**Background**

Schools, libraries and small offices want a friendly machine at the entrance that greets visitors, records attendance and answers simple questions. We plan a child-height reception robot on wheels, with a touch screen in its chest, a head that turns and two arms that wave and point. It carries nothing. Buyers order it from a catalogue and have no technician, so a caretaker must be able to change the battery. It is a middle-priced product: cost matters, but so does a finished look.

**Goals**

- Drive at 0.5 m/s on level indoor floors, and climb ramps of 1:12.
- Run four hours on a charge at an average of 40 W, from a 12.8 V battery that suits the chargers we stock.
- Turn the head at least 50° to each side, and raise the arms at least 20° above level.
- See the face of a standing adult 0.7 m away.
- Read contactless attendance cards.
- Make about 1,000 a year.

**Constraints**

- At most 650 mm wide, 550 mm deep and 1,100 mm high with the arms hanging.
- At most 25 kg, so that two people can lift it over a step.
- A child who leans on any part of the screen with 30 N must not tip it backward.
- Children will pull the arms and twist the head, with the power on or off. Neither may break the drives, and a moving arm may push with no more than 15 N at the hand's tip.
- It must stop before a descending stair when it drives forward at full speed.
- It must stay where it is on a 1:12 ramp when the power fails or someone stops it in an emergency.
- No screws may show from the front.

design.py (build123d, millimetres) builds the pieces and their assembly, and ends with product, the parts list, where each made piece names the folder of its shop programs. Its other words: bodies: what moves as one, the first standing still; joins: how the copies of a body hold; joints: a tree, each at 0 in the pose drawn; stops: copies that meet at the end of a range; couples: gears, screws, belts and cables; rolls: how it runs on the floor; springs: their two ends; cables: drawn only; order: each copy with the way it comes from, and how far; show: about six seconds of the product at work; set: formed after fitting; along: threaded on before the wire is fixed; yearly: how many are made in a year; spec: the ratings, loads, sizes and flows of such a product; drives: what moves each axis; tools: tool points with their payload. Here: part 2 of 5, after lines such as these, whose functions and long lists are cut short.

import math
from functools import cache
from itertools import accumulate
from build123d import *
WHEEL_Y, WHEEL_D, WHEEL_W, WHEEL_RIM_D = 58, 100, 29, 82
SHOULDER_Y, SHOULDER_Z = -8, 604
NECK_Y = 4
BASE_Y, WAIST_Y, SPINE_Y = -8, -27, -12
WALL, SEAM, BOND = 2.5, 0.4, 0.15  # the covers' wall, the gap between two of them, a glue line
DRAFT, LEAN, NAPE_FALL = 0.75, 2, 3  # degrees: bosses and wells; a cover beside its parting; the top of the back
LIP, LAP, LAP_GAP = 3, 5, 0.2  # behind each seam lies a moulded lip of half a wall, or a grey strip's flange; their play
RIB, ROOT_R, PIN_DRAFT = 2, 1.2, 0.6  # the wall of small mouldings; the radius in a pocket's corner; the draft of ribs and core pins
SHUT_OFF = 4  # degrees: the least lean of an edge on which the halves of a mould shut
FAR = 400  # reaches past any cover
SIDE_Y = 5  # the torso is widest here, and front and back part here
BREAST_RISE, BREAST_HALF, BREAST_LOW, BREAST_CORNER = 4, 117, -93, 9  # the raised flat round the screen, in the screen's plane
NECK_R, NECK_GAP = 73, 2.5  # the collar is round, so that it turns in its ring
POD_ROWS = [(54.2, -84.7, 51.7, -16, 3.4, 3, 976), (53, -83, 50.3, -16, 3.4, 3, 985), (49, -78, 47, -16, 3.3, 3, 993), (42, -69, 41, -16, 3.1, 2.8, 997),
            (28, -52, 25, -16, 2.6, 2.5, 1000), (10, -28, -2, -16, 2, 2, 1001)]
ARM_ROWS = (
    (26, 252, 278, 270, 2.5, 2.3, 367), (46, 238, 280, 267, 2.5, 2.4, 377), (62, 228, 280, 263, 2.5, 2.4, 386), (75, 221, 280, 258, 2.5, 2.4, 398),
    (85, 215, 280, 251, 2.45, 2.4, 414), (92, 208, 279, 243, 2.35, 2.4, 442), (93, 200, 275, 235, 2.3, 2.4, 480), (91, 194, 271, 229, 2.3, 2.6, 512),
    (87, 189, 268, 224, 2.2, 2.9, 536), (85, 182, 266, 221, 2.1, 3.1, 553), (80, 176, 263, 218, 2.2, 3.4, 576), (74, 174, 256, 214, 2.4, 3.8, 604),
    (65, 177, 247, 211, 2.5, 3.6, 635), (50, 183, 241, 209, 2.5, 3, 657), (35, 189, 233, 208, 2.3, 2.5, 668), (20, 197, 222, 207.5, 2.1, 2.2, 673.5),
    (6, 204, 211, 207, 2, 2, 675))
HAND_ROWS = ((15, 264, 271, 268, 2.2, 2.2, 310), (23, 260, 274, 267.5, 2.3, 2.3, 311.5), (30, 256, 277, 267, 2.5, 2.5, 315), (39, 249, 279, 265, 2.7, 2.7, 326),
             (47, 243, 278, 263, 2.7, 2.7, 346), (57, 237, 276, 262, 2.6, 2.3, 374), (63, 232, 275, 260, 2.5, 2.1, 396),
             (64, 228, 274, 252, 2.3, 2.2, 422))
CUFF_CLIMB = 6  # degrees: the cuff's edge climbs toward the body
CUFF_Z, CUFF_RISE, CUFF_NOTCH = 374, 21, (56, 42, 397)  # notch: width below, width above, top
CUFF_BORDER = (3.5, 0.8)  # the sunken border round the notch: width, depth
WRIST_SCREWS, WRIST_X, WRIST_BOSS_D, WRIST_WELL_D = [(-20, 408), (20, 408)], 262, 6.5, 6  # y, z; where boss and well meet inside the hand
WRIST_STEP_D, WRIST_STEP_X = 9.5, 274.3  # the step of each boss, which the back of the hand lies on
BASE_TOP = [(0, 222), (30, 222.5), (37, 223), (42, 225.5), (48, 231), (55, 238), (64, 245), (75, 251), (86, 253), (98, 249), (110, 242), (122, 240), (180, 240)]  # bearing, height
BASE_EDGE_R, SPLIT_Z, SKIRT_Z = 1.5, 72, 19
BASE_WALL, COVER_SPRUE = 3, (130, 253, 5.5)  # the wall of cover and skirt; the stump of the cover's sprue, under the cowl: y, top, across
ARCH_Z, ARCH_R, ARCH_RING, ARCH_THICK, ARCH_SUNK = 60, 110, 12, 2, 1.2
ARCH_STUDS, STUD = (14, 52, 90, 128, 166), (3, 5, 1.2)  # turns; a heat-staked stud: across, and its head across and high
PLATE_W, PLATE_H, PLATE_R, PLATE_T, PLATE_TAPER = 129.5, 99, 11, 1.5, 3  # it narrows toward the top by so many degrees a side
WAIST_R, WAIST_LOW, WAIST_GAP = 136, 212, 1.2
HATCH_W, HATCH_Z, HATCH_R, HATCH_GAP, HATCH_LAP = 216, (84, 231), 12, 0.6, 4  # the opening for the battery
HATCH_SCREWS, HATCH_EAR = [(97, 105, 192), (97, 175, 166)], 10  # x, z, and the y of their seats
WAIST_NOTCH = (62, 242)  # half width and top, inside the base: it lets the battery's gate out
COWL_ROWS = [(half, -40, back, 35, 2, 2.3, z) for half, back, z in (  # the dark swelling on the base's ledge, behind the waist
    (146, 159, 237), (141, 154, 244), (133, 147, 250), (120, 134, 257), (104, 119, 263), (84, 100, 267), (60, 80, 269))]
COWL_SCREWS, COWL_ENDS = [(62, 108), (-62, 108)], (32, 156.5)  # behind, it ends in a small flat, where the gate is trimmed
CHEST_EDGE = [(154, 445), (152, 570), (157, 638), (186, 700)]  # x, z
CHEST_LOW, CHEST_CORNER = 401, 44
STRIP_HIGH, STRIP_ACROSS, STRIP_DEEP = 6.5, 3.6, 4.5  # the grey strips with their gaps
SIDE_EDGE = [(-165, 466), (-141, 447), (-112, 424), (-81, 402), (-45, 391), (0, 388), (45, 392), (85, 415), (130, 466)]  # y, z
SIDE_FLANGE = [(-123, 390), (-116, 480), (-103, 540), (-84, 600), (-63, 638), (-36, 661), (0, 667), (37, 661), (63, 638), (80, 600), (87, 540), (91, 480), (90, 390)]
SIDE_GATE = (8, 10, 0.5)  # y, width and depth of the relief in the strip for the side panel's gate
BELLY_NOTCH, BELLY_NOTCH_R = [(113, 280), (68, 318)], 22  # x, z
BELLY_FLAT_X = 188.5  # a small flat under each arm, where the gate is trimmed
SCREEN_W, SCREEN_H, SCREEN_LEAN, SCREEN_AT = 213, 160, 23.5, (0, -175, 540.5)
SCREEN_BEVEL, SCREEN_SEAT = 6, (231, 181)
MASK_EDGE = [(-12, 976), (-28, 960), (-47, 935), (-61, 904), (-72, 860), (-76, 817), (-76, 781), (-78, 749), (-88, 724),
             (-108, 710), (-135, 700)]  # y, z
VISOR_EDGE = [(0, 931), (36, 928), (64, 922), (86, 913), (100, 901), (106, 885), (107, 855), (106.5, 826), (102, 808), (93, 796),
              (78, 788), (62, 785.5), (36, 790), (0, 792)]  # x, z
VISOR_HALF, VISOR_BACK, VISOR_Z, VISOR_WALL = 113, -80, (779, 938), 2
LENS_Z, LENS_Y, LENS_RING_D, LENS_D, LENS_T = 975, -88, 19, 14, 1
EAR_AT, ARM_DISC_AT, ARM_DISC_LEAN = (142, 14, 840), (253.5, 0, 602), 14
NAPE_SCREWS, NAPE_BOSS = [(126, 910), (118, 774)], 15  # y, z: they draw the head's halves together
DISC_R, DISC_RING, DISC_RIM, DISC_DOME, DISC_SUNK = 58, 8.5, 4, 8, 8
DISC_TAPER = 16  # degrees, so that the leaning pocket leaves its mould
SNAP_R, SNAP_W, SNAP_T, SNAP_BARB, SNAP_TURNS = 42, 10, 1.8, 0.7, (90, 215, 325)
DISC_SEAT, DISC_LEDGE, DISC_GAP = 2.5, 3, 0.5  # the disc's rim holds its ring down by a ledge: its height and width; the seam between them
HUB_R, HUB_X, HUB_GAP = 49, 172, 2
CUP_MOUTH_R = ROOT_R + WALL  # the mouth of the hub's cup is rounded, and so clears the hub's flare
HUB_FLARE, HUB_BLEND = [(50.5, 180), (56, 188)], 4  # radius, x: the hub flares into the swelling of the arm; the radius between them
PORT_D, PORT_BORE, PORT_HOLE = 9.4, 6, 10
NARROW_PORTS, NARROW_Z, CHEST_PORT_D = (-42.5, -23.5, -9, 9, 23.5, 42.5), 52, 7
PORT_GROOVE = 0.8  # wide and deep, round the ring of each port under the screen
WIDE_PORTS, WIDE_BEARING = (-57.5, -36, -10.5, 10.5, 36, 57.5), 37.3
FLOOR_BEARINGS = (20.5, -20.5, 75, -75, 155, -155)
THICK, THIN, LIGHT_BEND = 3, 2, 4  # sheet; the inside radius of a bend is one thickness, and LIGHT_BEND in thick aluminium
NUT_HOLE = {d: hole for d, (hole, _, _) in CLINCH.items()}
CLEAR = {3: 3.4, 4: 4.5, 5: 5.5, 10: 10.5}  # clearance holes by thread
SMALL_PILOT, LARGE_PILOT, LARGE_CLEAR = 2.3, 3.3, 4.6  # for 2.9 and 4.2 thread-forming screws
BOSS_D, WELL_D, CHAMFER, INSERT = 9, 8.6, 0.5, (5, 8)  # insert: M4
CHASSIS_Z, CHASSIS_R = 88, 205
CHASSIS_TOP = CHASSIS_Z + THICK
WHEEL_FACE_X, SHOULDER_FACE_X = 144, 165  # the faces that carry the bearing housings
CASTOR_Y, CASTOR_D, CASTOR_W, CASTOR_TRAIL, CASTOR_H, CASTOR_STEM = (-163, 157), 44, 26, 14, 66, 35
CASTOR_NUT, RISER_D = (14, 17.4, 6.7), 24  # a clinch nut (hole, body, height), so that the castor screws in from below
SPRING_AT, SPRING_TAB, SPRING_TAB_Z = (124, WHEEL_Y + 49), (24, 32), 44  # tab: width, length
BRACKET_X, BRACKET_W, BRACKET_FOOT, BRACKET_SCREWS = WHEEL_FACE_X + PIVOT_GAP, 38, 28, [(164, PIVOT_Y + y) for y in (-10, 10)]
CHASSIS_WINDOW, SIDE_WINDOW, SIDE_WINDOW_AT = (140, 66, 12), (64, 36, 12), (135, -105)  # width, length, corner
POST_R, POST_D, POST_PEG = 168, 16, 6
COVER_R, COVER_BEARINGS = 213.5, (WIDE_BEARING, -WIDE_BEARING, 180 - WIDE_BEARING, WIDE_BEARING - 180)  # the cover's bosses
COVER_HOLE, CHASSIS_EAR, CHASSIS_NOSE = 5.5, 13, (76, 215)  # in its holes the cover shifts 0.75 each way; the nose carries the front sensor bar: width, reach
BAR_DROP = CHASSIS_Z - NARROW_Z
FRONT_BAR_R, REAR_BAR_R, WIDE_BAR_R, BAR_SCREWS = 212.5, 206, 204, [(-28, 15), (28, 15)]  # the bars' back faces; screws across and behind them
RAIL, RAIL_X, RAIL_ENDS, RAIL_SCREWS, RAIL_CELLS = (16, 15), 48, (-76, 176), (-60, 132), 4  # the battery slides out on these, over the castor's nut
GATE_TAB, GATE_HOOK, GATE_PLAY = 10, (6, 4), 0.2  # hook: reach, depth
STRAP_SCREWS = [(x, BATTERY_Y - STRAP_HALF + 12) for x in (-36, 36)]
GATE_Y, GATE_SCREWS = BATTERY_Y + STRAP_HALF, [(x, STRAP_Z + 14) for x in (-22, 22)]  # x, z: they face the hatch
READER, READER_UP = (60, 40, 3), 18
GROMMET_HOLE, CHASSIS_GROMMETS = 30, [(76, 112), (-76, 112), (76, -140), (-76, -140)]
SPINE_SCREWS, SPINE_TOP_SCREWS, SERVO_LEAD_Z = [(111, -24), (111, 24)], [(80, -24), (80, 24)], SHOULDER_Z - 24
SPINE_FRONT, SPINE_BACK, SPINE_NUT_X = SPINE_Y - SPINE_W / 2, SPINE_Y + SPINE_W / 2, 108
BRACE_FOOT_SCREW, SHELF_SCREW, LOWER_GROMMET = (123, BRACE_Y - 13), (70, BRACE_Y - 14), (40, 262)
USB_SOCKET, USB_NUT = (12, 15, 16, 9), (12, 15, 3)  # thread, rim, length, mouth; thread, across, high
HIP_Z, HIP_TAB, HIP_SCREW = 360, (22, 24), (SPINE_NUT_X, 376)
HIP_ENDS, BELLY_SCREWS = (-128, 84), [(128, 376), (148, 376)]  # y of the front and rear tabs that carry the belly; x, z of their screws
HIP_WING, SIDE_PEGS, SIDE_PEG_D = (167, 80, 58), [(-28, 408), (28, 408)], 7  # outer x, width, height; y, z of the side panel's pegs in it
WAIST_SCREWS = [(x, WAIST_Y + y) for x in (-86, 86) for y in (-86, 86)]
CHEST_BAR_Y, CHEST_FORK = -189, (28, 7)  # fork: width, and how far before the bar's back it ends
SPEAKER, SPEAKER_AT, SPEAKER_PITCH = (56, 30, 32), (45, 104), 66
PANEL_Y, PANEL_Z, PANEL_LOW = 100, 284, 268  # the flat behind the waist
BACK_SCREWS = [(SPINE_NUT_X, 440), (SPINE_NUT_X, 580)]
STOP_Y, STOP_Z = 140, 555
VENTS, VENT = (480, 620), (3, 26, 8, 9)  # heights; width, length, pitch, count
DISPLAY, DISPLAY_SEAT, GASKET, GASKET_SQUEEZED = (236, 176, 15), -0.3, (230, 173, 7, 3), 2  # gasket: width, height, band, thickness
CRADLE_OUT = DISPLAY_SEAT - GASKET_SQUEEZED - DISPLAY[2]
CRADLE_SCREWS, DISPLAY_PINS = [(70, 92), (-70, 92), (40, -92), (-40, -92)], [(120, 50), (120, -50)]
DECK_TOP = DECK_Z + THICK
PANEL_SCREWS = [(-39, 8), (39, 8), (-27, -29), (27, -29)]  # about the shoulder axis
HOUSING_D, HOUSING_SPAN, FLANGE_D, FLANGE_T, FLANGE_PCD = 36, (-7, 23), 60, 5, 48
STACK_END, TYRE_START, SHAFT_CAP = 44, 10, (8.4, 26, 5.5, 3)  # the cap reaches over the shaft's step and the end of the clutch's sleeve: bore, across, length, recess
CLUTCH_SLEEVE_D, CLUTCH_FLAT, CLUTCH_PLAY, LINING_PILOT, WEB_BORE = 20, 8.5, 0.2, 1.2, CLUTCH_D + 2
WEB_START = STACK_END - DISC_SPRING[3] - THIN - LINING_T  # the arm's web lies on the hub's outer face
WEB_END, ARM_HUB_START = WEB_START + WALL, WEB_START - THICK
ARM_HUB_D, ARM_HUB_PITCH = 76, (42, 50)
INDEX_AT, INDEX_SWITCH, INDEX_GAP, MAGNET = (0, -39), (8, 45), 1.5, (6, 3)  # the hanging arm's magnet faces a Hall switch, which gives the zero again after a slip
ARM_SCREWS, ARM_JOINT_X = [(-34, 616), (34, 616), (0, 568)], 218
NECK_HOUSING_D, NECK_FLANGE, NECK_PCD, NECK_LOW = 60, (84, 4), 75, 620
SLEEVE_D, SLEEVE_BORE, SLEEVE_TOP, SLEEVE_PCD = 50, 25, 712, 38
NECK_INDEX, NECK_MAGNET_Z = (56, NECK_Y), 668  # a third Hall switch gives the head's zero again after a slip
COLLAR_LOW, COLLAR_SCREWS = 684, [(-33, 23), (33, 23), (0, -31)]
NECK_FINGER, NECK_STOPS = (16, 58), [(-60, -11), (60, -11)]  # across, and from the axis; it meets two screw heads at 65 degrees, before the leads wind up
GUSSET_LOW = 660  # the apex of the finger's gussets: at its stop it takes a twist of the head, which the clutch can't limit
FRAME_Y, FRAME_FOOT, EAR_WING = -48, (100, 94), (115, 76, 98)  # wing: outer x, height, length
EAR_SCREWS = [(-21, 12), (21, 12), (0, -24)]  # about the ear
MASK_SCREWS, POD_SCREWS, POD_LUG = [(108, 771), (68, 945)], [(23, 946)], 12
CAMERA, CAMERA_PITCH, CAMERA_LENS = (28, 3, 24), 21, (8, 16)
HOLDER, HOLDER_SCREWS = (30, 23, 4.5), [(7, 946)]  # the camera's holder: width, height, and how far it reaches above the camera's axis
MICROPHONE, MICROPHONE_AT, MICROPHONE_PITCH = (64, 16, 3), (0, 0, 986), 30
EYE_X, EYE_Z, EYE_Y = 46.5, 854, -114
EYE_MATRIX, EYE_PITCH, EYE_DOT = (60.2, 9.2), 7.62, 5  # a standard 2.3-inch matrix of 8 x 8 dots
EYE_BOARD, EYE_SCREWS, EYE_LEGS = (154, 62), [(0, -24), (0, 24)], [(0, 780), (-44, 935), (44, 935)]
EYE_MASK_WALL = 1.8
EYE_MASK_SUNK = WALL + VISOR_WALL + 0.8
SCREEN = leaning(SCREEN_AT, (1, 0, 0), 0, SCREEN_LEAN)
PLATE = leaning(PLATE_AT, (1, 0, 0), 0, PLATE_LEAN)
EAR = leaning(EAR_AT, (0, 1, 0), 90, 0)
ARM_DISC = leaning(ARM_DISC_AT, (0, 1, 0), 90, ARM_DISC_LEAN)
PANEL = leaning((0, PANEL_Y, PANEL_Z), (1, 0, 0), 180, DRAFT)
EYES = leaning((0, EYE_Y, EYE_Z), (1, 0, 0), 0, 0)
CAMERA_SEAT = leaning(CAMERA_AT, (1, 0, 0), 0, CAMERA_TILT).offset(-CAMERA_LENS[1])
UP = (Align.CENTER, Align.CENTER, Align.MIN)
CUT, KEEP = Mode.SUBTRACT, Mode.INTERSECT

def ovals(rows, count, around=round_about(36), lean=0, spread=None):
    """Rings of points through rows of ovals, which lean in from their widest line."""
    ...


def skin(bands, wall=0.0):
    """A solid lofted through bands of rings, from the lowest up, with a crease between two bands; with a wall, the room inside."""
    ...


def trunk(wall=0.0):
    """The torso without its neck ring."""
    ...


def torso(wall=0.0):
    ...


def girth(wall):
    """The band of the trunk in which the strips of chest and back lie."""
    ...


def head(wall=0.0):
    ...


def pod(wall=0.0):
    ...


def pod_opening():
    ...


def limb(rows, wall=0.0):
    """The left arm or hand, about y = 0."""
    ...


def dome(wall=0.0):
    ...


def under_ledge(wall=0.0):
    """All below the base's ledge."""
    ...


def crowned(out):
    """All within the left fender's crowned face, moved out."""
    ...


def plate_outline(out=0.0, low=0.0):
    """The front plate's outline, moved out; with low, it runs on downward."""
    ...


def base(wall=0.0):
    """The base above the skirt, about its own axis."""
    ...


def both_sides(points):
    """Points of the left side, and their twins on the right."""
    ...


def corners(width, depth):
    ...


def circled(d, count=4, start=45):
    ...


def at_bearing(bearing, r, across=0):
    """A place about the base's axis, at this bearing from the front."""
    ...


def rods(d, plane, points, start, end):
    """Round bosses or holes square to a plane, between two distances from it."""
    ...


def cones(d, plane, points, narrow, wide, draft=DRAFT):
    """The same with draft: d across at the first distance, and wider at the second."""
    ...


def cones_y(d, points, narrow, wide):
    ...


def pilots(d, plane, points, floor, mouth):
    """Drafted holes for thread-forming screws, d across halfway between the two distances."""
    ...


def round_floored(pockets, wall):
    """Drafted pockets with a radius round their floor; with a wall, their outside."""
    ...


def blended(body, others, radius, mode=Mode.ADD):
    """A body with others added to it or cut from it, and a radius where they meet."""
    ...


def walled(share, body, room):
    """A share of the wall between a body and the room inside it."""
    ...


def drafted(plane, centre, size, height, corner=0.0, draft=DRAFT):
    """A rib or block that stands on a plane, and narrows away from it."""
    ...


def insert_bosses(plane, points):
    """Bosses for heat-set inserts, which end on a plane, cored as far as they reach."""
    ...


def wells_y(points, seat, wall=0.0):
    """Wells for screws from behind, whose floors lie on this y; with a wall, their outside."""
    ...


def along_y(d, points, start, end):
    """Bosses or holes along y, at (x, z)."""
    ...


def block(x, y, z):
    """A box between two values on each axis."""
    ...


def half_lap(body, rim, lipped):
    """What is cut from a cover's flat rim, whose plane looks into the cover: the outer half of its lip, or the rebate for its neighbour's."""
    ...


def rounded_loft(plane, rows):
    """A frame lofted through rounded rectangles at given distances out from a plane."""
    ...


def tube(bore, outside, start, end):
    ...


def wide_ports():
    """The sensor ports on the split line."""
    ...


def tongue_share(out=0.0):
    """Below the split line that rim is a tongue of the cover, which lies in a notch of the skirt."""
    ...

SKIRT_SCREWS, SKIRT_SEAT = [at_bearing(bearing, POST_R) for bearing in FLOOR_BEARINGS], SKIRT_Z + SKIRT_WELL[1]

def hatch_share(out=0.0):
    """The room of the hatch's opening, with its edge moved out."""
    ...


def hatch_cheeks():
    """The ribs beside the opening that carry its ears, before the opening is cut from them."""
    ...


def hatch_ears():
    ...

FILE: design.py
def hatch_wells(wall=0.0):
    """The wells of the hatch's screws; with a wall, their outside."""
    return [well for x, z, seat in both_sides(HATCH_SCREWS) for well in cones_y(WELL_D + 1.2 * wall, [(x, z)], seat + WALL - wall, 250)]


def arch(out, low, high):
    """The band of the left arch, with its edges moved out, between two heights over the fender's face."""
    with BuildPart() as part:
        with BuildSketch(Plane.YZ):
            with Locations((0, ARCH_Z)):
                Circle(ARCH_R + out)
                Circle(ARCH_R - ARCH_RING - out, mode=CUT)
            with Locations((0, SPLIT_Z + SEAM / 2 - out)):
                Rectangle(FAR, FAR, align=(Align.CENTER, Align.MIN), mode=KEEP)
        extrude(amount=FAR)
        add(crowned(high), mode=KEEP)
        add(crowned(low), mode=CUT)
    return part.part


def arch_studs(d, low, high):
    """The left arch's studs, their heads or their holes, between two heights over the fender's face"""
    places = [(y, ARCH_Z + z) for turn in ARCH_STUDS for y, z in circled(2 * ARCH_R - ARCH_RING, 1, turn)]
    faces = [max(hit.X for hit, _ in crowned(0).find_intersection_points(Axis((0, *place), (1, 0, 0)))) for place in places]
    return [(cones(d, Plane.YZ, [place], x - 9, x + 3, PIN_DRAFT)[0] & crowned(high)) - crowned(low) for place, x in zip(places, faces)]


COVER_SCREWS = [at_bearing(bearing, COVER_R) for bearing in COVER_BEARINGS]


def waist_way(y):
    """The waist's opening in cover and cowl."""
    return cones(2 * (WAIST_R + WAIST_GAP - SEAM), Plane.XY, [(0, y)], PANEL_Z, WAIST_LOW)


def make_base_cover():
    seat, (sprue_y, sprue_top, sprue_d) = Plane.XY.offset(CHASSIS_TOP), COVER_SPRUE
    ties = [drafted(Plane((0, -COVER_R - 13.5, CHASSIS_TOP + 32), (1, 0, 0), (0, 0, -1)), (0, 0), (RIB + 0.4, 20), 30).rotate(Axis.Z, bearing) for bearing in COVER_BEARINGS]
    bed = [arch(LAP_GAP, -ARCH_SUNK, 1), *arch_studs(STUD[0] + LAP_GAP, -4 * BASE_WALL, 4 * BASE_WALL)]
    with BuildPart() as part:
        room = base(BASE_WALL).cut(*insert_bosses(seat, COVER_SCREWS), *ties, *hatch_cheeks())
        add(walled(block((-FAR, FAR), (-FAR, FAR), (SPLIT_Z + SEAM / 2, FAR)) + tongue_share(), base(), room))
        add([*waist_way(WAIST_Y - BASE_Y), *wide_ports(), *bed, *(cut.mirror(Plane.YZ) for cut in bed)], mode=CUT)
        add(Solid.extrude(PLATE.offset(-PLATE_T) * plate_outline(SEAM), (0, -10, 0)), mode=CUT)
        with BuildSketch(PLATE):  # the card reader's window
            with Locations((0, READER_UP)):
                RectangleRounded(READER[0] + 6, READER[1] + 6, 6)
        extrude(amount=10, dir=(0, 1, 0), mode=CUT)
        add(hatch_share() - dome((BASE_WALL + LAP_GAP) / 2), mode=CUT)
        add(hatch_share(-HATCH_LAP).cut(*hatch_ears()), mode=CUT)
        holes = [hole for x, z, y in both_sides(HATCH_SCREWS) for hole in along_y(INSERT[0], [(x, z)], y - INSERT[1] - 1, y) + cones_y(WELL_D + 4, [(x, z)], y, 250)]
        add(holes + rods(LARGE_CLEAR, Plane((0, -BASE_Y, 0)), COWL_SCREWS, HATCH_Z[1], FAR), mode=CUT)
        add(cones(sprue_d, Plane.XY, [(0, sprue_y)], sprue_top, BASE_TOP[-1][1] - 1, 1))
    return part.part


def make_hatch():
    with BuildPart() as part:
        add(hatch_share(-HATCH_GAP))
        add(dome(0.0), mode=KEEP)
        add(dome((BASE_WALL - LAP_GAP) / 2).cut(hatch_share(-HATCH_LAP - HATCH_GAP) - dome(WALL), *hatch_wells(WALL)), mode=CUT)
        add(hatch_wells() + along_y(CLEAR[4], [screw[:2] for screw in both_sides(HATCH_SCREWS)], 0, FAR), mode=CUT)
    return part.part


def cowl(wall=0.0):
    return skin([ovals(COWL_ROWS, 12)], wall)


def make_cowl():
    ledge, (front, back) = BASE_TOP[-1][1], COWL_ENDS
    with BuildPart() as part:
        add(drafted(Plane((0, (front + back) / 2, PANEL_Z), (1, 0, 0), (0, 0, -1)), (0, 0), (FAR, back - front), PANEL_Z - ledge + 1))
        add([Pos(0, BASE_Y, 0) * under_ledge(-BOND), *waist_way(WAIST_Y)], mode=CUT)
        add(cowl(WALL), mode=CUT)
        add(cones(BOSS_D - 1.5, Plane.XY, COWL_SCREWS, ledge, PANEL_Z))
        add(cowl(), mode=KEEP)
        add(pilots(LARGE_PILOT, Plane.XY, COWL_SCREWS, ledge + 19, ledge), mode=CUT)
    return part.part


def make_arch_ring(staked=True):
    d, head, high = STUD
    with BuildPart() as part:
        add(arch(0, -ARCH_SUNK, ARCH_THICK - ARCH_SUNK))
        add(arch_studs(d, -BASE_WALL - high * (0.5 if staked else (head / d) ** 2), 0))
        if staked:
            add(arch_studs(head, -BASE_WALL - high, -BASE_WALL))
    return part.part


def make_front_plate():
    with BuildPart() as part:
        extrude(plate_outline(), amount=PLATE_T, dir=(0, 0, 1))
    return part.part


PANEL_PARTS = {"switch": -21, "service": 0, "charge": 22}  # x on the waist's service panel


def waist_body(wall=0.0):
    """A cone with a flat behind, which begins above a ledge."""
    top = 2 * (WAIST_R - wall - (HIP_Z - PANEL_LOW) * math.tan(math.radians(DRAFT)))
    return cones(top, Plane.XY, [(0, WAIST_Y)], HIP_Z, WAIST_LOW)[0] - PANEL * block((-FAR, FAR), (-FAR, PANEL_Z - PANEL_LOW + wall), (-wall, 50))


def waist_notch():
    half, top = WAIST_NOTCH
    with BuildPart() as share:
        with BuildSketch(Plane.XZ) as outline:
            Polygon((-half - 2, WAIST_LOW - 2), (half + 2, WAIST_LOW - 2), (half, top), (-half, top), align=None)
            fillet(outline.vertices().group_by(Axis.Y)[-1], 8)
        extrude(amount=-FAR)
    return share.part


def make_waist():
    with BuildPart() as part:
        add(waist_body())
        tabs = [block((-7, 7), (math.hypot(WAIST_SCREWS[0][0], WAIST_SCREWS[0][0]) - 7, FAR), (HIP_Z - WALL, HIP_Z)).rotate(Axis.Z, turn).translate((0, WAIST_Y, 0))
                for turn in range(45, 360, 90)]
        add(waist_body(WALL).cut(*tabs, *cones(BOSS_D, Plane.XY, WAIST_SCREWS, HIP_Z - 18, HIP_Z)), mode=CUT)
        add([waist_notch(), *cones(LARGE_PILOT - 0.2, Plane.XY, WAIST_SCREWS, HIP_Z - 16, HIP_Z)], mode=CUT)
        with BuildSketch(Plane.XZ.offset(-PANEL_Y - 1)):
            with Locations((PANEL_PARTS["switch"], PANEL_Z)):
                Rectangle(19.4, 13.2)  # KCD1 rocker switch
            with Locations((PANEL_PARTS["charge"], PANEL_Z)):
                Circle(4.15)
            with Locations((PANEL_PARTS["service"], PANEL_Z)):
                Circle(USB_SOCKET[0] / 2 + 0.15)
        extrude(amount=6, mode=CUT)
    return part.part


# ================================================================ torso covers
@cache
def within_seam(out):
    """The room of chest and back, along y: out is 0 at their edge and 1 at the far side of the grey strip's bed."""
    low, edge = CHEST_LOW - out * STRIP_HIGH, [(x + out * STRIP_ACROSS, z) for x, z in CHEST_EDGE]
    with BuildPart() as share:
        with BuildSketch(Plane.XZ):
            with BuildLine():
                start = (CHEST_EDGE[0][0] - CHEST_CORNER, low)
                TangentArc(start, edge[0], tangent=(1, 0))
                side = Line(edge[:2])
                for point in edge[2:]:
                    side = TangentArc(side @ 1, point, tangent=side % 1)
                Line(edge[-1], (edge[-1][0], 720))
                mirror(about=Plane.YZ)
                Line(*both_sides([start]))
                Line(*both_sides([(edge[-1][0], 720)]))
            make_face()
        extrude(amount=FAR, both=True)
    return share.part


@cache
def above_hip(out):
    """All above the side panels' lower edge, along x; out as for the chest."""
    edge = [(y, z - out * STRIP_HIGH) for y, z in SIDE_EDGE]
    with BuildPart() as share:
        with BuildSketch(Plane.YZ):
            with BuildLine():
                Spline(edge)
                Polyline(edge[-1], (edge[-1][0], 730), (edge[0][0], 730), edge[0])
            make_face()
        extrude(amount=FAR, both=True)
    return share.part


STRIP_EDGES = SEAM / STRIP_HIGH, 1 - SEAM / STRIP_HIGH


def fore_or_aft(side, lip=0.0):
    """The torso's front (-1) or rear (1) half."""
    return block((-FAR, FAR), (SIDE_Y + side * (SEAM / 2 - lip), side * FAR), (280, 740))


@cache
def torso_lap(side):
    """The rear covers have the lip, and the front ones the rebate."""
    return half_lap(torso, Plane((0, SIDE_Y + side * SEAM / 2, 0), (1, 0, 0), (0, side, 0)), side > 0)


def above_corners():
    return block((-FAR, FAR), (-FAR, FAR), (SIDE_EDGE[0][1] - 10, 750))


def left_of(x):
    return block((x, FAR), (-FAR, FAR), (280, 1020))


def neck_hole():
    return rods(2 * (NECK_R + NECK_GAP), Plane.XY, [(0, NECK_Y)], 670, 730)


def screen_window(wall=0.0):
    """The bevelled opening of the screen; with a wall, the room that the cavity's steel may take there."""
    edge, wide = (SCREEN_W + wall, SCREEN_H + wall), 2 * SCREEN_BEVEL * (BREAST_RISE + 0.5) / (BREAST_RISE - 0.5)
    return rounded_loft(SCREEN, [(wall - 1, *edge, 1, 0), (0.5, *edge, 1, 0), (BREAST_RISE + 1, edge[0] + wide, edge[1] + wide, 1 + wide / 2, 0)])


def make_chest():
    bosses = cones(7, SCREEN, CRADLE_SCREWS, CRADLE_OUT, BREAST_RISE) + cones(3, SCREEN, both_sides(DISPLAY_PINS), -9, BREAST_RISE)
    seat = rounded_loft(SCREEN, [(DISPLAY_SEAT, *SCREEN_SEAT, 4, 0), (BREAST_RISE, SCREEN_SEAT[0] + 1, SCREEN_SEAT[1] + 1, 4.5, 0)])
    with BuildPart() as part:
        add(walled(within_seam(0) & fore_or_aft(-1), torso(), torso(WALL).cut(seat, *bosses)))
        add([screen_window(), *neck_hole(), *cones(SMALL_PILOT - 0.2, SCREEN, CRADLE_SCREWS, 0.5, CRADLE_OUT)], mode=CUT)
        add(torso_lap(-1), mode=CUT)
    return part.part


def slots(centres):
    """A row of vent slots through the back, about each (x, z)."""
    width, length, pitch, count = VENT
    with BuildPart() as cutter:
        with BuildSketch(Plane.XZ.offset(-SIDE_Y - 110)):
            with Locations(centres):
                with GridLocations(pitch, 0, count, 1):
                    SlotOverall(length, width, rotation=90)
        extrude(amount=-60)
    return cutter.part


def back_wells(wall=0.0):
    """The wells of the back's screws and of the stop button; with a wall, their outside."""
    return wells_y(both_sides(BACK_SCREWS), SPINE_BACK, wall) + cones(45 + 2 * wall, Plane.XZ, [(0, STOP_Z)], wall - STOP_Y, -180, 3)


def make_back():
    with BuildPart() as part:
        add(walled(within_seam(0) & fore_or_aft(1, LIP), torso(), torso(WALL).cut(*back_wells(WALL))))
        add(neck_hole() + back_wells(), mode=CUT)
        add(along_y(CLEAR[4], both_sides(BACK_SCREWS), SPINE_BACK - 1, SPINE_BACK + 5) + along_y(22.4, [(0, STOP_Z)], STOP_Y - 10, STOP_Y + 1), mode=CUT)
        add(slots([(0, z) for z in VENTS]), mode=CUT)
        add(torso_lap(1), mode=CUT)
    return part.part


CHEST_PORT_Z = HIP_Z + THIN + BAR_DROP


def flanged_strip(whole, showing):
    """A strip of T-section: its stem shows in the seam, and its flanges lie behind the covers on both sides."""
    with BuildPart() as part:
        add(whole)
        add(torso(), mode=KEEP)
        add(trunk(STRIP_DEEP), mode=CUT)
        add(block((-FAR / 2, FAR / 2), (-250, 250), (350, 715)) - showing - trunk(WALL + LAP_GAP), mode=CUT)
    return part.part


@cache
def on_girth(x, z):
    """The points of the torso's skin in front and behind."""
    return [hit for hit, _ in girth(0).find_intersection_points(Axis((x, 0, z), (0, 1, 0)))]


def stem_side(out, side, lean):
    """The room of chest (-1) or back (1) near its lower edge, with a wall that leans through the skin by so many degrees."""
    low, (x, z) = CHEST_LOW - out * STRIP_HIGH, CHEST_EDGE[0]
    corner, stations = Edge.make_tangent_arc((x - CHEST_CORNER, 0, low), (1, 0, 0), (x + out * STRIP_ACROSS, 0, z)), []
    edge = Wire([Edge.make_line((0, 0, low), corner @ 0), corner])
    for point, way in ((edge @ (k / 30), edge % (k / 30)) for k in range(1, 31)):
        stations.append((max(on_girth(point.X, point.Z), key=lambda hit: side * hit.Y), Vector(way.Z, 0, -way.X)))
    outlines = []
    for y in (side * 60, side * 250):
        left = [Vector(p.X, y, p.Z) + outward * side * (y - p.Y) * math.tan(math.radians(lean)) for p, outward in stations]
        line = [Vector(-p.X, y, p.Z) for p in left[::-1]] + left
        outlines.append(Wire([Edge.make_spline(line, parameters=[k for k in range(-30, 31) if k]), *Wire.make_polygon([line[-1], (0, y, z + 20 - 10 * out), line[0]], False).edges()]))
    return Solid.make_loft(outlines, ruled=True)


def over_side_strips():
    return above_hip(1 + LAP / STRIP_HIGH + STRIP_EDGES[0])


def seam_strip(side):
    """It is bonded to the belly; only its stem runs on over the side strips' flanges."""
    lap = LAP / STRIP_HIGH
    whole = stem_side(1 + lap, side, -DRAFT) - stem_side(-lap, side, DRAFT) - above_hip(1)
    with BuildPart() as part:
        add(flanged_strip(whole, stem_side(1 - LAP_GAP / STRIP_HIGH, side, -DRAFT) - stem_side(STRIP_EDGES[0], side, DRAFT)))
        add(over_side_strips() & girth(WALL - LAP_GAP), mode=CUT)
    return part.part


def make_chest_strip():  # its fork takes hold of the sensor bar's middle tubes, and so keeps the belly from rocking
    (width, short), jaw = CHEST_FORK, (PORT_HOLE + RIB) / 2
    ports = [(across, CHEST_LOW - STRIP_HIGH / 2) for across in NARROW_PORTS]
    rings = [place * tube(PORT_D, PORT_D + 2 * PORT_GROOVE, -CHEST_BAR_Y, FAR) for place in facing(Plane.XZ, ports)]
    root = Plane((0, CHEST_BAR_Y - short - 20, CHEST_PORT_Z), (1, 0, 0), (0, 1, 0))
    with BuildPart() as part:
        add(seam_strip(-1))
        add([drafted(root, (0, side * jaw), (width, RIB), 20) & girth(STRIP_DEEP - PORT_GROOVE) for side in (-1, 1)])
        add(cones_y(CHEST_PORT_D - 0.5, ports, CHEST_BAR_Y, -250), mode=CUT)
        add(Compound(rings) - girth(PORT_GROOVE), mode=CUT)
    return part.part


def make_back_strip():
    return seam_strip(1)


SHOULDER = Plane((SHOULDER_FACE_X, SHOULDER_Y, SHOULDER_Z), (0, 1, 0), (1, 0, 0))


def hub_cup(wall=0.0):
    """The hollow that an arm's hub turns in; with a wall, its outside."""
    return round_floored(cones(2 * (HUB_R + HUB_GAP + wall), SHOULDER, [(0, 0)], WALL - wall, 40), wall)


@cache
def make_left_side_panel():
    wing, tip = HIP_WING[0], HIP_WING[0] - THIN - 3
    pegs = cones(BOSS_D, Plane.YZ, SIDE_PEGS, wing, FAR / 2) + cones(SIDE_PEG_D - 0.2, Plane.YZ, SIDE_PEGS, tip + 1, wing + 1) + cones(SIDE_PEG_D - 1.4, Plane.YZ, SIDE_PEGS, tip, tip + 1, 30)
    with BuildPart() as part:
        room = blended(torso(WALL), hub_cup(WALL), ROOT_R, CUT).cut(*(peg.cut(*cones(SMALL_PILOT + 1, Plane.YZ, SIDE_PEGS, FAR / 2, tip)) for peg in pegs))
        add(walled((above_hip(0) & left_of(0)) - within_seam(1), blended(torso(), hub_cup(), CUP_MOUTH_R, CUT), room))
        add(rods(FLANGE_D + 1, SHOULDER, [(0, 0)], -1, 4) + rods(CLEAR[4], SHOULDER, PANEL_SCREWS, -1, 4) + rods(INDEX_SWITCH[0] + 1, SHOULDER, [INDEX_AT], -1, 4), mode=CUT)
    return part.part


def make_right_side_panel():
    return mirror(make_left_side_panel(), about=Plane.YZ)


@cache
def make_left_side_strip():  # it runs all round the side panel, to which it is bonded
    (gate, width, depth), lap, low = SIDE_GATE, LAP / STRIP_HIGH, min(z for _, z in SIDE_EDGE)
    with BuildPart() as window:
        with BuildSketch(Plane.YZ):
            with BuildLine():
                Spline(SIDE_FLANGE)
                Line(SIDE_FLANGE[0], SIDE_FLANGE[-1])
            make_face()
        extrude(amount=FAR, both=True)
        add(above_hip(-lap), mode=KEEP)
    panel = (above_hip(BOND / STRIP_HIGH) & left_of(0)) - within_seam(1 - BOND / STRIP_ACROSS)
    relief = block((0, FAR), (gate - width / 2, gate + width / 2), (low - BOND - depth, low + 1))
    whole = (above_hip(1 + lap) & left_of(0)) - within_seam(-LAP / STRIP_ACROSS) - window.part
    return flanged_strip(whole, (above_hip(STRIP_EDGES[1]) & left_of(0)) - within_seam(STRIP_EDGES[0]) - panel - relief)


def make_right_side_strip():
    return mirror(make_left_side_strip(), about=Plane.YZ)


FRONT_BELLY_SCREWS, REAR_BELLY_SCREWS = (both_sides([screw]) for screw in BELLY_SCREWS)


def waist_hole(side, out=0.0):
    """The opening in the floor of the front (-1) or rear (1) belly, with its edge moved out."""
    hole, flare = WAIST_R + WAIST_GAP + out, math.radians(SHUT_OFF)
    edge = [(hole / math.cos(flare) + (y - WAIST_Y) * math.tan(flare), y) for y in (WAIST_Y - hole * math.sin(flare), 2 * SIDE_Y)]
    with BuildPart() as share:
        with BuildSketch(Plane.XY.offset(270)):
            with Locations((0, WAIST_Y)):
                Circle(hole)
            if side < 0:
                Polygon(*edge, *((-x, y) for x, y in edge[::-1]), align=None)
        extrude(amount=60)
    return share.part


def belly_notch(wall=0.0):
    """The notch in the belly's front, which runs back to the waist; with a wall, its outside."""
    with BuildPart() as share:
        with BuildSketch(Plane.XZ.offset(100)) as outline:
            Polygon(*BELLY_NOTCH, *((-x, z) for x, z in BELLY_NOTCH[::-1]), align=None)
            fillet(outline.vertices().group_by(Axis.Y)[-1], BELLY_NOTCH_R)
            if wall:
                offset(amount=wall)
        extrude(amount=120, taper=-DRAFT)
    return share.part


def belly(side, inside):
    """The front (-1) or rear (1) belly, with these bodies standing inside its wall."""
    with BuildPart() as part:
        add(walled(fore_or_aft(side, LIP * (side > 0)) - within_seam(1) - above_hip(1) - above_corners(), torso(), torso(WALL).cut(*inside)))
        add(waist_hole(side), mode=CUT)
        add(torso_lap(side), mode=CUT)
        add(block((-BELLY_FLAT_X, BELLY_FLAT_X), (-FAR, FAR), (0, 2 * FAR)), mode=KEEP)
    return part.part


def make_front_belly():
    with BuildPart() as part:
        add(belly(-1, [*insert_bosses(Plane.XZ.offset(-HIP_ENDS[0]), FRONT_BELLY_SCREWS), belly_notch(WALL)]))
        add(belly_notch(), mode=CUT)
    return part.part


def make_rear_belly():
    seat = HIP_ENDS[1]
    with BuildPart() as part:
        add(belly(1, wells_y(REAR_BELLY_SCREWS, seat, WALL)))
        add(wells_y(REAR_BELLY_SCREWS, seat) + along_y(CLEAR[4], REAR_BELLY_SCREWS, seat - 1, seat + 5), mode=CUT)
        add(slots(both_sides([(SPEAKER_AT[0], HIP_Z + SPEAKER[2] / 2)])), mode=CUT)
    return part.part


# ================================================================ discs of the ears and shoulders, about their own axis
def disc_pocket(plane, wall=0.0):
    """The pocket that a disc lies in; with a wall, its outside."""
    floor = DISC_R + SEAM + wall - (DISC_SUNK + wall) * math.tan(math.radians(DISC_TAPER))
    return round_floored(cones(2 * floor, plane, [(0, 0)], -DISC_SUNK - wall, 14, DISC_TAPER), wall)

def hook_slots(plane):
    """A slot in the pocket's floor for each hook of the disc."""
    with BuildPart() as cutter:
        with BuildSketch(plane.offset(-DISC_SUNK - WALL - 0.5)):
            for turn in SNAP_TURNS:
                with PolarLocations(SNAP_R - 0.1, 1, turn):
                    Rectangle(SNAP_T + SNAP_BARB + 0.3, SNAP_W + 0.4, align=(Align.MAX, Align.CENTER))
        extrude(amount=WALL + 1, taper=-DISC_TAPER)
    return cutter.part.solids()


def make_disc_ring():  # it stands on a leg, under the ledge that the disc presses
    inside = DISC_R - DISC_RING
    leg = inside - DISC_LEDGE
    with BuildPart() as part:
        with BuildSketch(Plane.XZ) as section:
            Polygon((leg, DISC_SEAT), (leg + 0.2, -DISC_SUNK), (leg + RIB - 0.2, -DISC_SUNK), (leg + RIB, DISC_SEAT - 1.5), (inside + 2, DISC_SEAT - 1.5), (DISC_R - 1.5, -0.8),
                    (DISC_R, -0.8), (DISC_R, 0.5), (inside, DISC_RIM), (inside, DISC_SEAT), align=None)
            fillet(section.vertices().sort_by_distance((leg + RIB, 0, 0))[0], ROOT_R / 2)
        revolve(axis=Axis.Z)
    return part.part


def disc_hook():
    catch = -DISC_SUNK - WALL
    with BuildPart() as part:
        with BuildSketch(Plane.XZ):
            Polygon((SNAP_R - SNAP_T, DISC_SEAT), (SNAP_R - SNAP_T + 0.3, catch - 3.7), (SNAP_R - 0.4, catch - 3.7), (SNAP_R + SNAP_BARB, catch - 1.3),
                    (SNAP_R + SNAP_BARB, catch - SNAP_BARB), (SNAP_R, catch), (SNAP_R, DISC_SEAT), align=None)
        extrude(amount=SNAP_W, both=True)
        add(drafted(Plane((SNAP_R, 0, DISC_SEAT), (1, 0, 0), (0, 0, -1)), (0, 0), (SNAP_W, SNAP_W), 20), mode=KEEP)
    return part.part


def make_disc():  # the ramps of its hooks draw it in, and let go when it is pried
    r, flat = DISC_R - DISC_RING - DISC_GAP, SNAP_R - SNAP_T - 1
    with BuildPart() as part:
        with BuildSketch(Plane.XZ):
            with BuildLine():
                TangentArc((0, DISC_DOME), (r, DISC_RIM), tangent=(1, 0))
                Polyline((r, DISC_RIM), (r, DISC_SEAT), (flat, DISC_SEAT), (flat - 2, DISC_SEAT + 1))
                TangentArc((0, DISC_DOME - RIB), (flat - 2, DISC_SEAT + 1), tangent=(1, 0))
                Line((0, DISC_DOME - RIB), (0, DISC_DOME))
            make_face()
        revolve(axis=Axis.Z)
        add([disc_hook().rotate(Axis.Z, turn) for turn in SNAP_TURNS])
    return part.part


# ================================================================ arm: the left one about y = 0; the right one is the same, turned round
ARM_AXIS = Plane((SHOULDER_FACE_X, 0, SHOULDER_Z), (0, 1, 0), (1, 0, 0))
HAND_MID_X = HAND_ROWS[-1][3]


def outside_seam(past):
    """The room of the outer shell, from so far past the arm's seam."""
    edge = [(x + past, z) for x, z in [*((row[3], row[6]) for row in ARM_ROWS[:-2]), (ARM_ROWS[-1][3], 685)]]
    with BuildPart() as share:
        with BuildSketch(Plane.XZ):
            with BuildLine():
                Spline(edge)
                Polyline(edge[-1], (300, edge[-1][1]), (300, 360), (edge[0][0], 360), edge[0])
            make_face()
        extrude(amount=150, both=True)
    return share.part


def below_cuff():
    depth, _, outer, *_ = ARM_ROWS[4]
    with BuildPart() as share:
        with BuildSketch(Plane.YZ.offset(outer)):
            with BuildLine():
                ThreePointArc((-depth, CUFF_Z + CUFF_RISE), (0, CUFF_Z), (depth, CUFF_Z + CUFF_RISE))
                Polyline((depth, CUFF_Z + CUFF_RISE), (depth, 350), (-depth, 350), (-depth, CUFF_Z + CUFF_RISE))
            make_face()
        extrude(amount=100, dir=(1, 0, -math.tan(math.radians(CUFF_CLIMB))), both=True)
    return share.part


def cuff_notch(gap):
    below, above, top = CUFF_NOTCH
    with BuildPart() as share:
        with BuildSketch(Plane.YZ.offset(HAND_MID_X + 14)) as outline:
            Polygon((-below / 2 - gap, CUFF_Z), (below / 2 + gap, CUFF_Z), (above / 2 + gap, top + gap), (-above / 2 - gap, top + gap), align=None)
            fillet(outline.vertices().group_by(Axis.Y)[-1], 6 + gap)
        extrude(amount=30)
    return share.part


def cuff_border(more=0.0):
    width, depth = CUFF_BORDER
    return cuff_notch(width + more) - limb(ARM_ROWS, depth + more)


def hub_hollow(wall=0.0):
    """The hollow in the hub, up to its web; with a wall, its outside."""
    return round_floored(cones(2 * (HUB_R - WALL - 0.4 + wall), ARM_AXIS, [(0, 0)], WEB_START + wall, HUB_X - SHOULDER_FACE_X - 1 + wall), wall)


def wrist_wells(wall=0.0):
    """The wells of the screws that pass through the hand; with a wall, their outside."""
    return cones(WRIST_WELL_D + 1.6 * wall, Plane.YZ, WRIST_SCREWS, WRIST_X - WALL + wall, 200)


ARM_HUB_SCREWS = corners(*ARM_HUB_PITCH)


def flared_hub():
    flare = [(r, x - SHOULDER_FACE_X) for r, x in ((HUB_R, HUB_X), *HUB_FLARE)]
    with BuildPart() as part:
        with BuildSketch(Plane.XZ):
            with BuildLine():
                Spline(flare, tangents=[(0.04, 1), (1, 1)])
                Polyline(flare[-1], (flare[-1][0], WEB_START), (0, WEB_START), (0, flare[0][1]), flare[0])
            make_face()
        revolve(axis=Axis.Z)
    return ARM_AXIS * part.part


def make_inner_arm_shell():
    with BuildPart() as part:
        add(blended(limb(ARM_ROWS), [flared_hub()], HUB_BLEND))
        add(outside_seam(-SEAM / 2).cut(*wrist_wells(WALL)), mode=CUT)
        add(blended(limb(ARM_ROWS, WALL), hub_hollow(WALL), ROOT_R, CUT).cut(*wrist_wells(WALL)), mode=CUT)
        add(cones(BOSS_D, Plane.YZ, ARM_SCREWS, ARM_JOINT_X, SHOULDER_FACE_X + WEB_END - 1))
        add(below_cuff(), mode=CUT)
        add(limb(HAND_ROWS, -SEAM) & block((0, FAR), (-FAR, FAR), (350, CUFF_NOTCH[2])), mode=CUT)
        add(hub_hollow() + rods(WEB_BORE, ARM_AXIS, [(0, 0)], 0, STACK_END) + rods(CLEAR[3], ARM_AXIS, ARM_HUB_SCREWS, 0, STACK_END), mode=CUT)
        add(cones(LARGE_PILOT - 0.2, Plane.YZ, ARM_SCREWS, ARM_JOINT_X - 16, ARM_JOINT_X), mode=CUT)
        add(wrist_wells() + rods(CLEAR[3], Plane.YZ, WRIST_SCREWS, WRIST_X - 5, WRIST_X + 1), mode=CUT)
    return part.part


def arm_wells(wall=0.0):
    """The wells of the screws under the shoulder disc; with a wall, their outside."""
    return cones(WELL_D + 1.6 * wall, Plane.YZ, ARM_SCREWS, ARM_JOINT_X + WALL - wall, 275)


def make_outer_arm_shell():
    bosses = cones(WRIST_BOSS_D, Plane.YZ, WRIST_SCREWS, WRIST_X, 300) + cones(WRIST_STEP_D, Plane.YZ, WRIST_SCREWS, WRIST_STEP_X, 300)
    with BuildPart() as part:
        room = blended(limb(ARM_ROWS, WALL), disc_pocket(ARM_DISC, WALL), ROOT_R, CUT).cut(*arm_wells(WALL), *bosses)
        add(walled(outside_seam(SEAM / 2), limb(ARM_ROWS), room))
        add([boss & block((0, ARM_JOINT_X + 14), (-FAR, FAR), (0, 2 * FAR)) for boss in arm_wells(WALL)])
        add([*disc_pocket(ARM_DISC), *hook_slots(ARM_DISC), below_cuff(), cuff_notch(SEAM)], mode=CUT)
        add(cuff_border(), mode=CUT)
        add(arm_wells() + rods(LARGE_CLEAR, Plane.YZ, ARM_SCREWS, ARM_JOINT_X - 1, 300), mode=CUT)
        add(rods(8, Plane.YZ, [(y, SHOULDER_Z + z) for y, z in ARM_HUB_SCREWS], ARM_JOINT_X, 300), mode=CUT)  # for the screws that hold the arm on its hub
        add(cones(SMALL_PILOT - 0.2, Plane.YZ, WRIST_SCREWS, WRIST_X + 12, WRIST_X), mode=CUT)
    return part.part


HAND_TOP, HAND_HOLES = HAND_ROWS[-1][6] - 4, (11, 7)  # the holes sit on the inner shell's wells and the outer shell's bosses


def make_hand(pierced=True):
    with BuildPart() as part:
        add(limb(HAND_ROWS))
        add(limb(ARM_ROWS) & cuff_notch(0))
        add([limb(HAND_ROWS, WALL), block((0, FAR), (-FAR, FAR), (HAND_TOP, 440))], mode=CUT)
        if pierced:
            add([rod for d, end in zip(HAND_HOLES, (0, FAR)) for rod in rods(d, Plane.YZ, WRIST_SCREWS, HAND_MID_X, end)], mode=CUT)
    return part.part


# ================================================================ head covers
def face_share(back):
    """The room of the face mask, with its edge moved back."""
    edge = [(y + back, z - back * (z < 730)) for y, z in MASK_EDGE]
    with BuildPart() as share:
        with BuildSketch(Plane.YZ):
            with BuildLine():
                Spline(edge)
                Polyline(edge[-1], (-200, edge[-1][1]), (-200, 1005), (edge[0][0], 1005), edge[0])
            make_face()
        extrude(amount=200, both=True)
    return share.part


def mask_lip():
    """The lip along the mask's left edge, on which the head shell lands."""
    edge, sections = Edge.make_spline([(0, *p) for p in MASK_EDGE]), []
    for point in (edge @ (k / 20) for k in range(3, 13)):
        x, y, z = max((hit for hit, _ in head(WALL).find_intersection_points(Axis(point, (1, 0, 0)))), key=lambda hit: hit.X)
        sections.append(Wire.make_polygon([(x + out, y + back, z) for out, back in ((-0.1, LAP), (-1.3, LAP), (-1.5, -6), (0.1, -1))]))
    return Solid.make_loft(sections)


def make_face_mask():
    posts = insert_bosses(Plane.XZ.offset(-FRAME_Y), both_sides(MASK_SCREWS))
    with BuildPart() as part:
        add([face_share(0), *posts])
        add(head(), mode=KEEP)
        add(head(WALL).cut(*posts), mode=CUT)
        add([lip := mask_lip(), lip.mirror(Plane.YZ)])
        with BuildSketch(Plane.XZ.offset(-VISOR_BACK)):
            with BuildLine():
                Spline(VISOR_EDGE + [(-x, z) for x, z in VISOR_EDGE[-2:0:-1]], periodic=True)
            make_face()
        extrude(amount=100, mode=CUT)
        add(pod_opening(), mode=CUT)
        add(along_y(LENS_RING_D + 2 * SEAM, [(0, LENS_Z)], FRAME_Y, -200), mode=CUT)
    return part.part


def make_visor():
    with BuildPart() as part:
        add(block((-VISOR_HALF, VISOR_HALF), (-200, VISOR_BACK), VISOR_Z))
        add(head(WALL + BOND), mode=KEEP)
        add(head(WALL + BOND + VISOR_WALL), mode=CUT)
    return part.part


def eye_legs(wall=0.0):
    """The wells of the eye mask's screws, behind the visor's border; with a wall, their outside."""
    return cones_y(WELL_D + 1.4 * wall, EYE_LEGS, FRAME_Y - WALL + wall, EYE_Y - 10)


def make_eye_mask():  # black, close behind the visor; the faces of the two matrices lie flush in its flat
    (size, depth), front = EYE_MATRIX, Plane((0, EYE_Y, sum(VISOR_Z) / 2), (1, 0, 0), (0, 1, 0))
    with BuildPart() as part:
        add([drafted(front, (0, 0), (2 * VISOR_HALF - 3, VISOR_Z[1] - VISOR_Z[0] - 3), VISOR_BACK - EYE_Y), *eye_legs(WALL)])
        add(head(EYE_MASK_SUNK) & block((-FAR, FAR), (EYE_Y, FAR), (0, 3 * FAR)), mode=KEEP)
        add(head(EYE_MASK_SUNK + EYE_MASK_WALL).cut(block((-FAR, FAR), (-FAR, EYE_Y + RIB), (0, 3 * FAR)), *eye_legs(WALL), *cones(6, EYES, EYE_SCREWS, -depth, 0)), mode=CUT)
        with BuildSketch(EYES):
            with GridLocations(2 * EYE_X, 0, 2, 1):
                RectangleRounded(size + 0.8, size + 0.8, 0.6)
        extrude(amount=-depth, mode=CUT)
        add(rods(SMALL_PILOT, EYES, EYE_SCREWS, -depth, -1.1) + eye_legs() + along_y(CLEAR[4], EYE_LEGS, FRAME_Y, EYE_Y), mode=CUT)
    return part.part


def nape_wells(left, wall=0.0):
    """The wells of the screws in the left shell, or those that core their bosses in the right; with a wall, their outside."""
    return cones(WELL_D + 1.6 * wall, Plane.YZ, NAPE_SCREWS, (0 if left else NAPE_BOSS) + WALL - wall, 150, 1.1)


def collar_hole(out=0.0):
    return rods(2 * (NECK_R + SEAM + out), Plane.XY, [(0, NECK_Y)], NECK_LOW, SLEEVE_TOP + 6)


def head_shell(left):
    """The left shell with its lip, or the right one with its rebate before it is mirrored."""
    seat, bosses = EAR_WING[0] - EAR_AT[0], nape_wells(left, WALL) + ([] if left else cones(BOSS_D, Plane.YZ, NAPE_SCREWS, 0, NAPE_BOSS + 1))
    with BuildPart() as part:
        add(left_of(SEAM / 2 - LIP * left) - face_share(SEAM))
        add(head(), mode=KEEP)
        add(half_lap(head, Plane.YZ.offset(SEAM / 2), left), mode=CUT)
        add([boss & block((0, LAP), (-FAR, FAR), (0, 3 * FAR)) for boss in bosses[-len(NAPE_SCREWS):]])
        add(blended(head(WALL), disc_pocket(EAR, WALL), ROOT_R, CUT).cut(*cones(BOSS_D, EAR, EAR_SCREWS, seat, 0), *bosses), mode=CUT)
        add([*disc_pocket(EAR), *hook_slots(EAR), *cones(CLEAR[4] - 0.2, EAR, EAR_SCREWS, 1 - DISC_SUNK, seat)], mode=CUT)
        add([pod_opening(), *collar_hole(), *nape_wells(left)], mode=CUT)
        add(rods(LARGE_CLEAR, Plane.YZ, NAPE_SCREWS, -1, LAP) if left else cones(LARGE_PILOT - 0.2, Plane.YZ, NAPE_SCREWS, NAPE_BOSS, 0), mode=CUT)
    return part.part


def make_left_head_shell():
    return head_shell(left=True)


def make_right_head_shell():
    return mirror(head_shell(left=False), about=Plane.YZ)


CAMERA_SCREWS = both_sides([(CAMERA_PITCH / 2, 0)])


def make_camera_holder():  # about the camera's axis: a plate on the head frame, and two bosses that lean up from it
    (width, height, above), own = HOLDER, CAMERA_SEAT.location.inverse()
    slots = [tuple(CAMERA_SEAT.to_local_coords(Vector(x, FRAME_Y - RIB / 2, z)))[:2] for x, z in both_sides(HOLDER_SCREWS)]
    with BuildPart() as part:
        with BuildSketch():
            with Locations((0, above)):
                RectangleRounded(width, height, 3, align=(Align.CENTER, Align.MAX))
            with Locations(slots):
                SlotOverall(CLEAR[3] + 1, CLEAR[3], rotation=90, mode=CUT)
        extrude(amount=-60)
        add(own * block((-FAR, FAR), (FRAME_Y - RIB, FAR), (0, 3 * FAR)), mode=KEEP)
        add(cones(5.5, Plane.XY, CAMERA_SCREWS, -CAMERA[1], -60))
        add([own * block((-FAR, FAR), (FRAME_Y, FAR), (0, 3 * FAR)), *pilots(SMALL_PILOT - 0.1, Plane.XY, CAMERA_SCREWS, -22, -CAMERA[1])], mode=CUT)
    return part.part


def pod_lug(x, z):
    """A fork that hangs from the pod's roof, and lies on the front of the head frame"""
    top, low = POD_ROWS[-1][6], z - POD_LUG / 2
    with BuildPart() as part:
        add(drafted(Plane((x, FRAME_Y - RIB / 2, top), (1, 0, 0), (0, 0, -1)), (0, 0), (POD_LUG, RIB + 0.95), top - low, draft=PIN_DRAFT))
        with BuildSketch(Plane.XZ):
            with Locations((x, low)):
                SlotCenterToCenter(POD_LUG, CLEAR[3], rotation=90)
        extrude(amount=FAR, mode=CUT)
    return part.part


def make_crown_pod():
    lens, mic_z, top = [(0, LENS_Z)], MICROPHONE_AT[2], POD_ROWS[-1][6]
    mic_screws, mic_ports = (both_sides([(x, MICROPHONE_AT[1])]) for x in (MICROPHONE_PITCH / 2, MICROPHONE[0] / 2 - 5))
    bosses = cones(5.5, Plane.XY, mic_screws, mic_z + MICROPHONE[2], top) + cones(7, Plane.XY, mic_ports, mic_z + MICROPHONE[2], top)
    with BuildPart() as part:
        add([pod(), *cones_y(LENS_RING_D, lens, LENS_Y, LENS_Y + 6)])
        add(pod(WALL).cut(*bosses), mode=CUT)
        add([pod_lug(*screw) - (block((-FAR, FAR), (-FAR, FAR), (LENS_Z, top + 1)) - pod(WALL / 2)) for screw in both_sides(POD_SCREWS)])
        add(along_y(LENS_D + 0.3, lens, LENS_Y, LENS_Y + 1.5) + cones_y(LENS_D - 1.7, lens, LENS_Y + 9, LENS_Y), mode=CUT)
        add(pilots(SMALL_PILOT, Plane.XY, mic_screws, mic_z + 11.5, mic_z), mode=CUT)
        add(cones(3.8, Plane.XY, mic_ports, top, mic_z), mode=CUT)  # a duct to each microphone
    return part.part


def make_lens_window():
    with BuildPart() as part:
        Cylinder(LENS_D / 2, LENS_T, align=UP)
    return part.part


def collar_body(wall=0.0):
    top = 2 * (NECK_R - wall - (SLEEVE_TOP - COLLAR_LOW) * math.tan(math.radians(DRAFT)))
    return round_floored(cones(top, Plane.XY, [(0, NECK_Y)], SLEEVE_TOP - wall, COLLAR_LOW), WALL - wall)[0]


def collar_posts(wall=0.0):
    """The cores of the stop finger and of the index magnet's post; with a wall, their outside"""
    d, out = NECK_FINGER
    return (cones(d - 2 * (WALL - wall), Plane.XY, [(0, NECK_Y - out)], DECK_TOP + 1 + WALL - wall, SLEEVE_TOP)
            + cones(MAGNET[0] + 2 * wall, Plane.XY, [NECK_INDEX], NECK_MAGNET_Z + (MAGNET[1] + WALL) * (1 - wall / WALL), SLEEVE_TOP))


def finger_gussets():
    """A gusset from the stop finger to the collar's wall on each side, with a radius at their roots and the finger's"""
    roof = Plane((0, 0, SLEEVE_TOP - WALL / 2), (-1, 0, 0), (0, 0, -1))
    with BuildPart() as part:
        add([collar_posts(WALL)[0], drafted(roof, (0, NECK_Y - NECK_FINGER[1]), (FAR, WALL), SLEEVE_TOP - GUSSET_LOW, draft=PIN_DRAFT)])
        add(block((-FAR, FAR), (-FAR, FAR), (SLEEVE_TOP - WALL, SLEEVE_TOP)))
        add(block((-NECK_R, NECK_R), (-NECK_R, 0), (GUSSET_LOW, SLEEVE_TOP)), mode=KEEP)
        fillet(part.edges().filter_by(Edge.is_interior), ROOT_R)
        with BuildSketch(Plane.XZ):
            Polygon((-NECK_R, SLEEVE_TOP), (0, GUSSET_LOW), (NECK_R, SLEEVE_TOP), align=None)
        extrude(amount=NECK_R, mode=KEEP)
        add(block((-FAR, FAR), (-FAR, FAR), (COLLAR_LOW, SLEEVE_TOP)) - collar_body(WALL / 2), mode=CUT)
    return part.part


def make_neck_collar():
    with BuildPart() as part:
        add(collar_body())
        add(collar_body(WALL), mode=CUT)
        add(finger_gussets())
        add(collar_posts(WALL) + cones(6.5, Plane.XY, COLLAR_SCREWS, SLEEVE_TOP - 10, SLEEVE_TOP))
        add(collar_posts() + rods(MAGNET[0] + 2 * BOND, Plane.XY, [NECK_INDEX], NECK_MAGNET_Z, NECK_MAGNET_Z + MAGNET[1]), mode=CUT)
        add(rods(SLEEVE_D + SEAM, Plane.XY, [(0, NECK_Y)], COLLAR_LOW, SLEEVE_TOP) + rods(SMALL_PILOT, Plane.XY, COLLAR_SCREWS, COLLAR_LOW, SLEEVE_TOP), mode=CUT)
    return part.part


# ================================================================ sheet-metal frame
def off_base(points):
    """Places about the base's axis, in the robot's own frame."""
    return [(x, y + BASE_Y) for x, y in points]


def off_spine(points):
    return both_sides([(x, y + SPINE_Y) for x, y in points])


BASE_BARS = [(0, FRONT_BAR_R, NARROW_Z), (WIDE_BEARING, WIDE_BAR_R, SPLIT_Z), (-WIDE_BEARING, WIDE_BAR_R, SPLIT_Z), (180, REAR_BAR_R, NARROW_Z)]
BASE_BAR_SCREWS = off_base([at_bearing(bearing, r - behind, across) for bearing, r, _ in BASE_BARS for across, behind in BAR_SCREWS])


def make_chassis():
    with BuildPart() as part:
        with BuildSketch(Plane.XY.offset(CHASSIS_Z)):
            with Locations((0, BASE_Y)):
                Circle(CHASSIS_R)
                RectangleRounded(*CHASSIS_NOSE, 6, align=(Align.CENTER, Align.MAX))
                for bearing in COVER_BEARINGS[:2]:
                    SlotCenterToCenter(2 * COVER_R, CHASSIS_EAR, rotation=90 + bearing)
            with Locations(both_sides([(WHEEL_FACE_X + TYRE_START + 46, WHEEL_Y)])):
                RectangleRounded(100, 80, 6, mode=CUT)
            with Locations((0, SPINE_Y)):
                RectangleRounded(*CHASSIS_WINDOW, mode=CUT)
            with Locations(both_sides([SIDE_WINDOW_AT])):
                RectangleRounded(*SIDE_WINDOW, mode=CUT)
            with Locations([(x - GATE_HOOK[0] / 2, GATE_Y + THIN / 2) for x, _ in GATE_SCREWS]):
                RectangleRounded(GATE_TAB + GATE_HOOK[0] + 1, THICK, 0.5, mode=CUT)
        extrude(amount=THICK)
        for d, points in ((CASTOR_NUT[0], [(0, y) for y in CASTOR_Y]), (GROMMET_HOLE, CHASSIS_GROMMETS),
                          (COVER_HOLE, off_base(COVER_SCREWS)), (LARGE_CLEAR, off_base(SKIRT_SCREWS) + both_sides([(RAIL_X, y) for y in RAIL_SCREWS])),
                          (NUT_HOLE[5], off_spine(SPINE_SCREWS) + both_sides([BRACE_FOOT_SCREW, SPRING_AT, *BRACKET_SCREWS])), (NUT_HOLE[4], STRAP_SCREWS + BASE_BAR_SCREWS),
                          (WALL + 0.5, off_base([at_bearing(bearing, POST_R - POST_PEG) for bearing in FLOOR_BEARINGS]))):
            with Locations(points):
                Hole(d / 2)
    return part.part


def unit_holes(plane):
    """The pilot hole and the four screw holes of a bearing unit."""
    return rods(HOUSING_D + 0.2, plane, [(0, 0)], -THICK, 0) + rods(CLEAR[4], plane, circled(FLANGE_PCD), -THICK, 0)


AXLE = Plane((WHEEL_FACE_X, WHEEL_Y, WHEEL_D / 2), (0, 0, -1), (1, 0, 0))
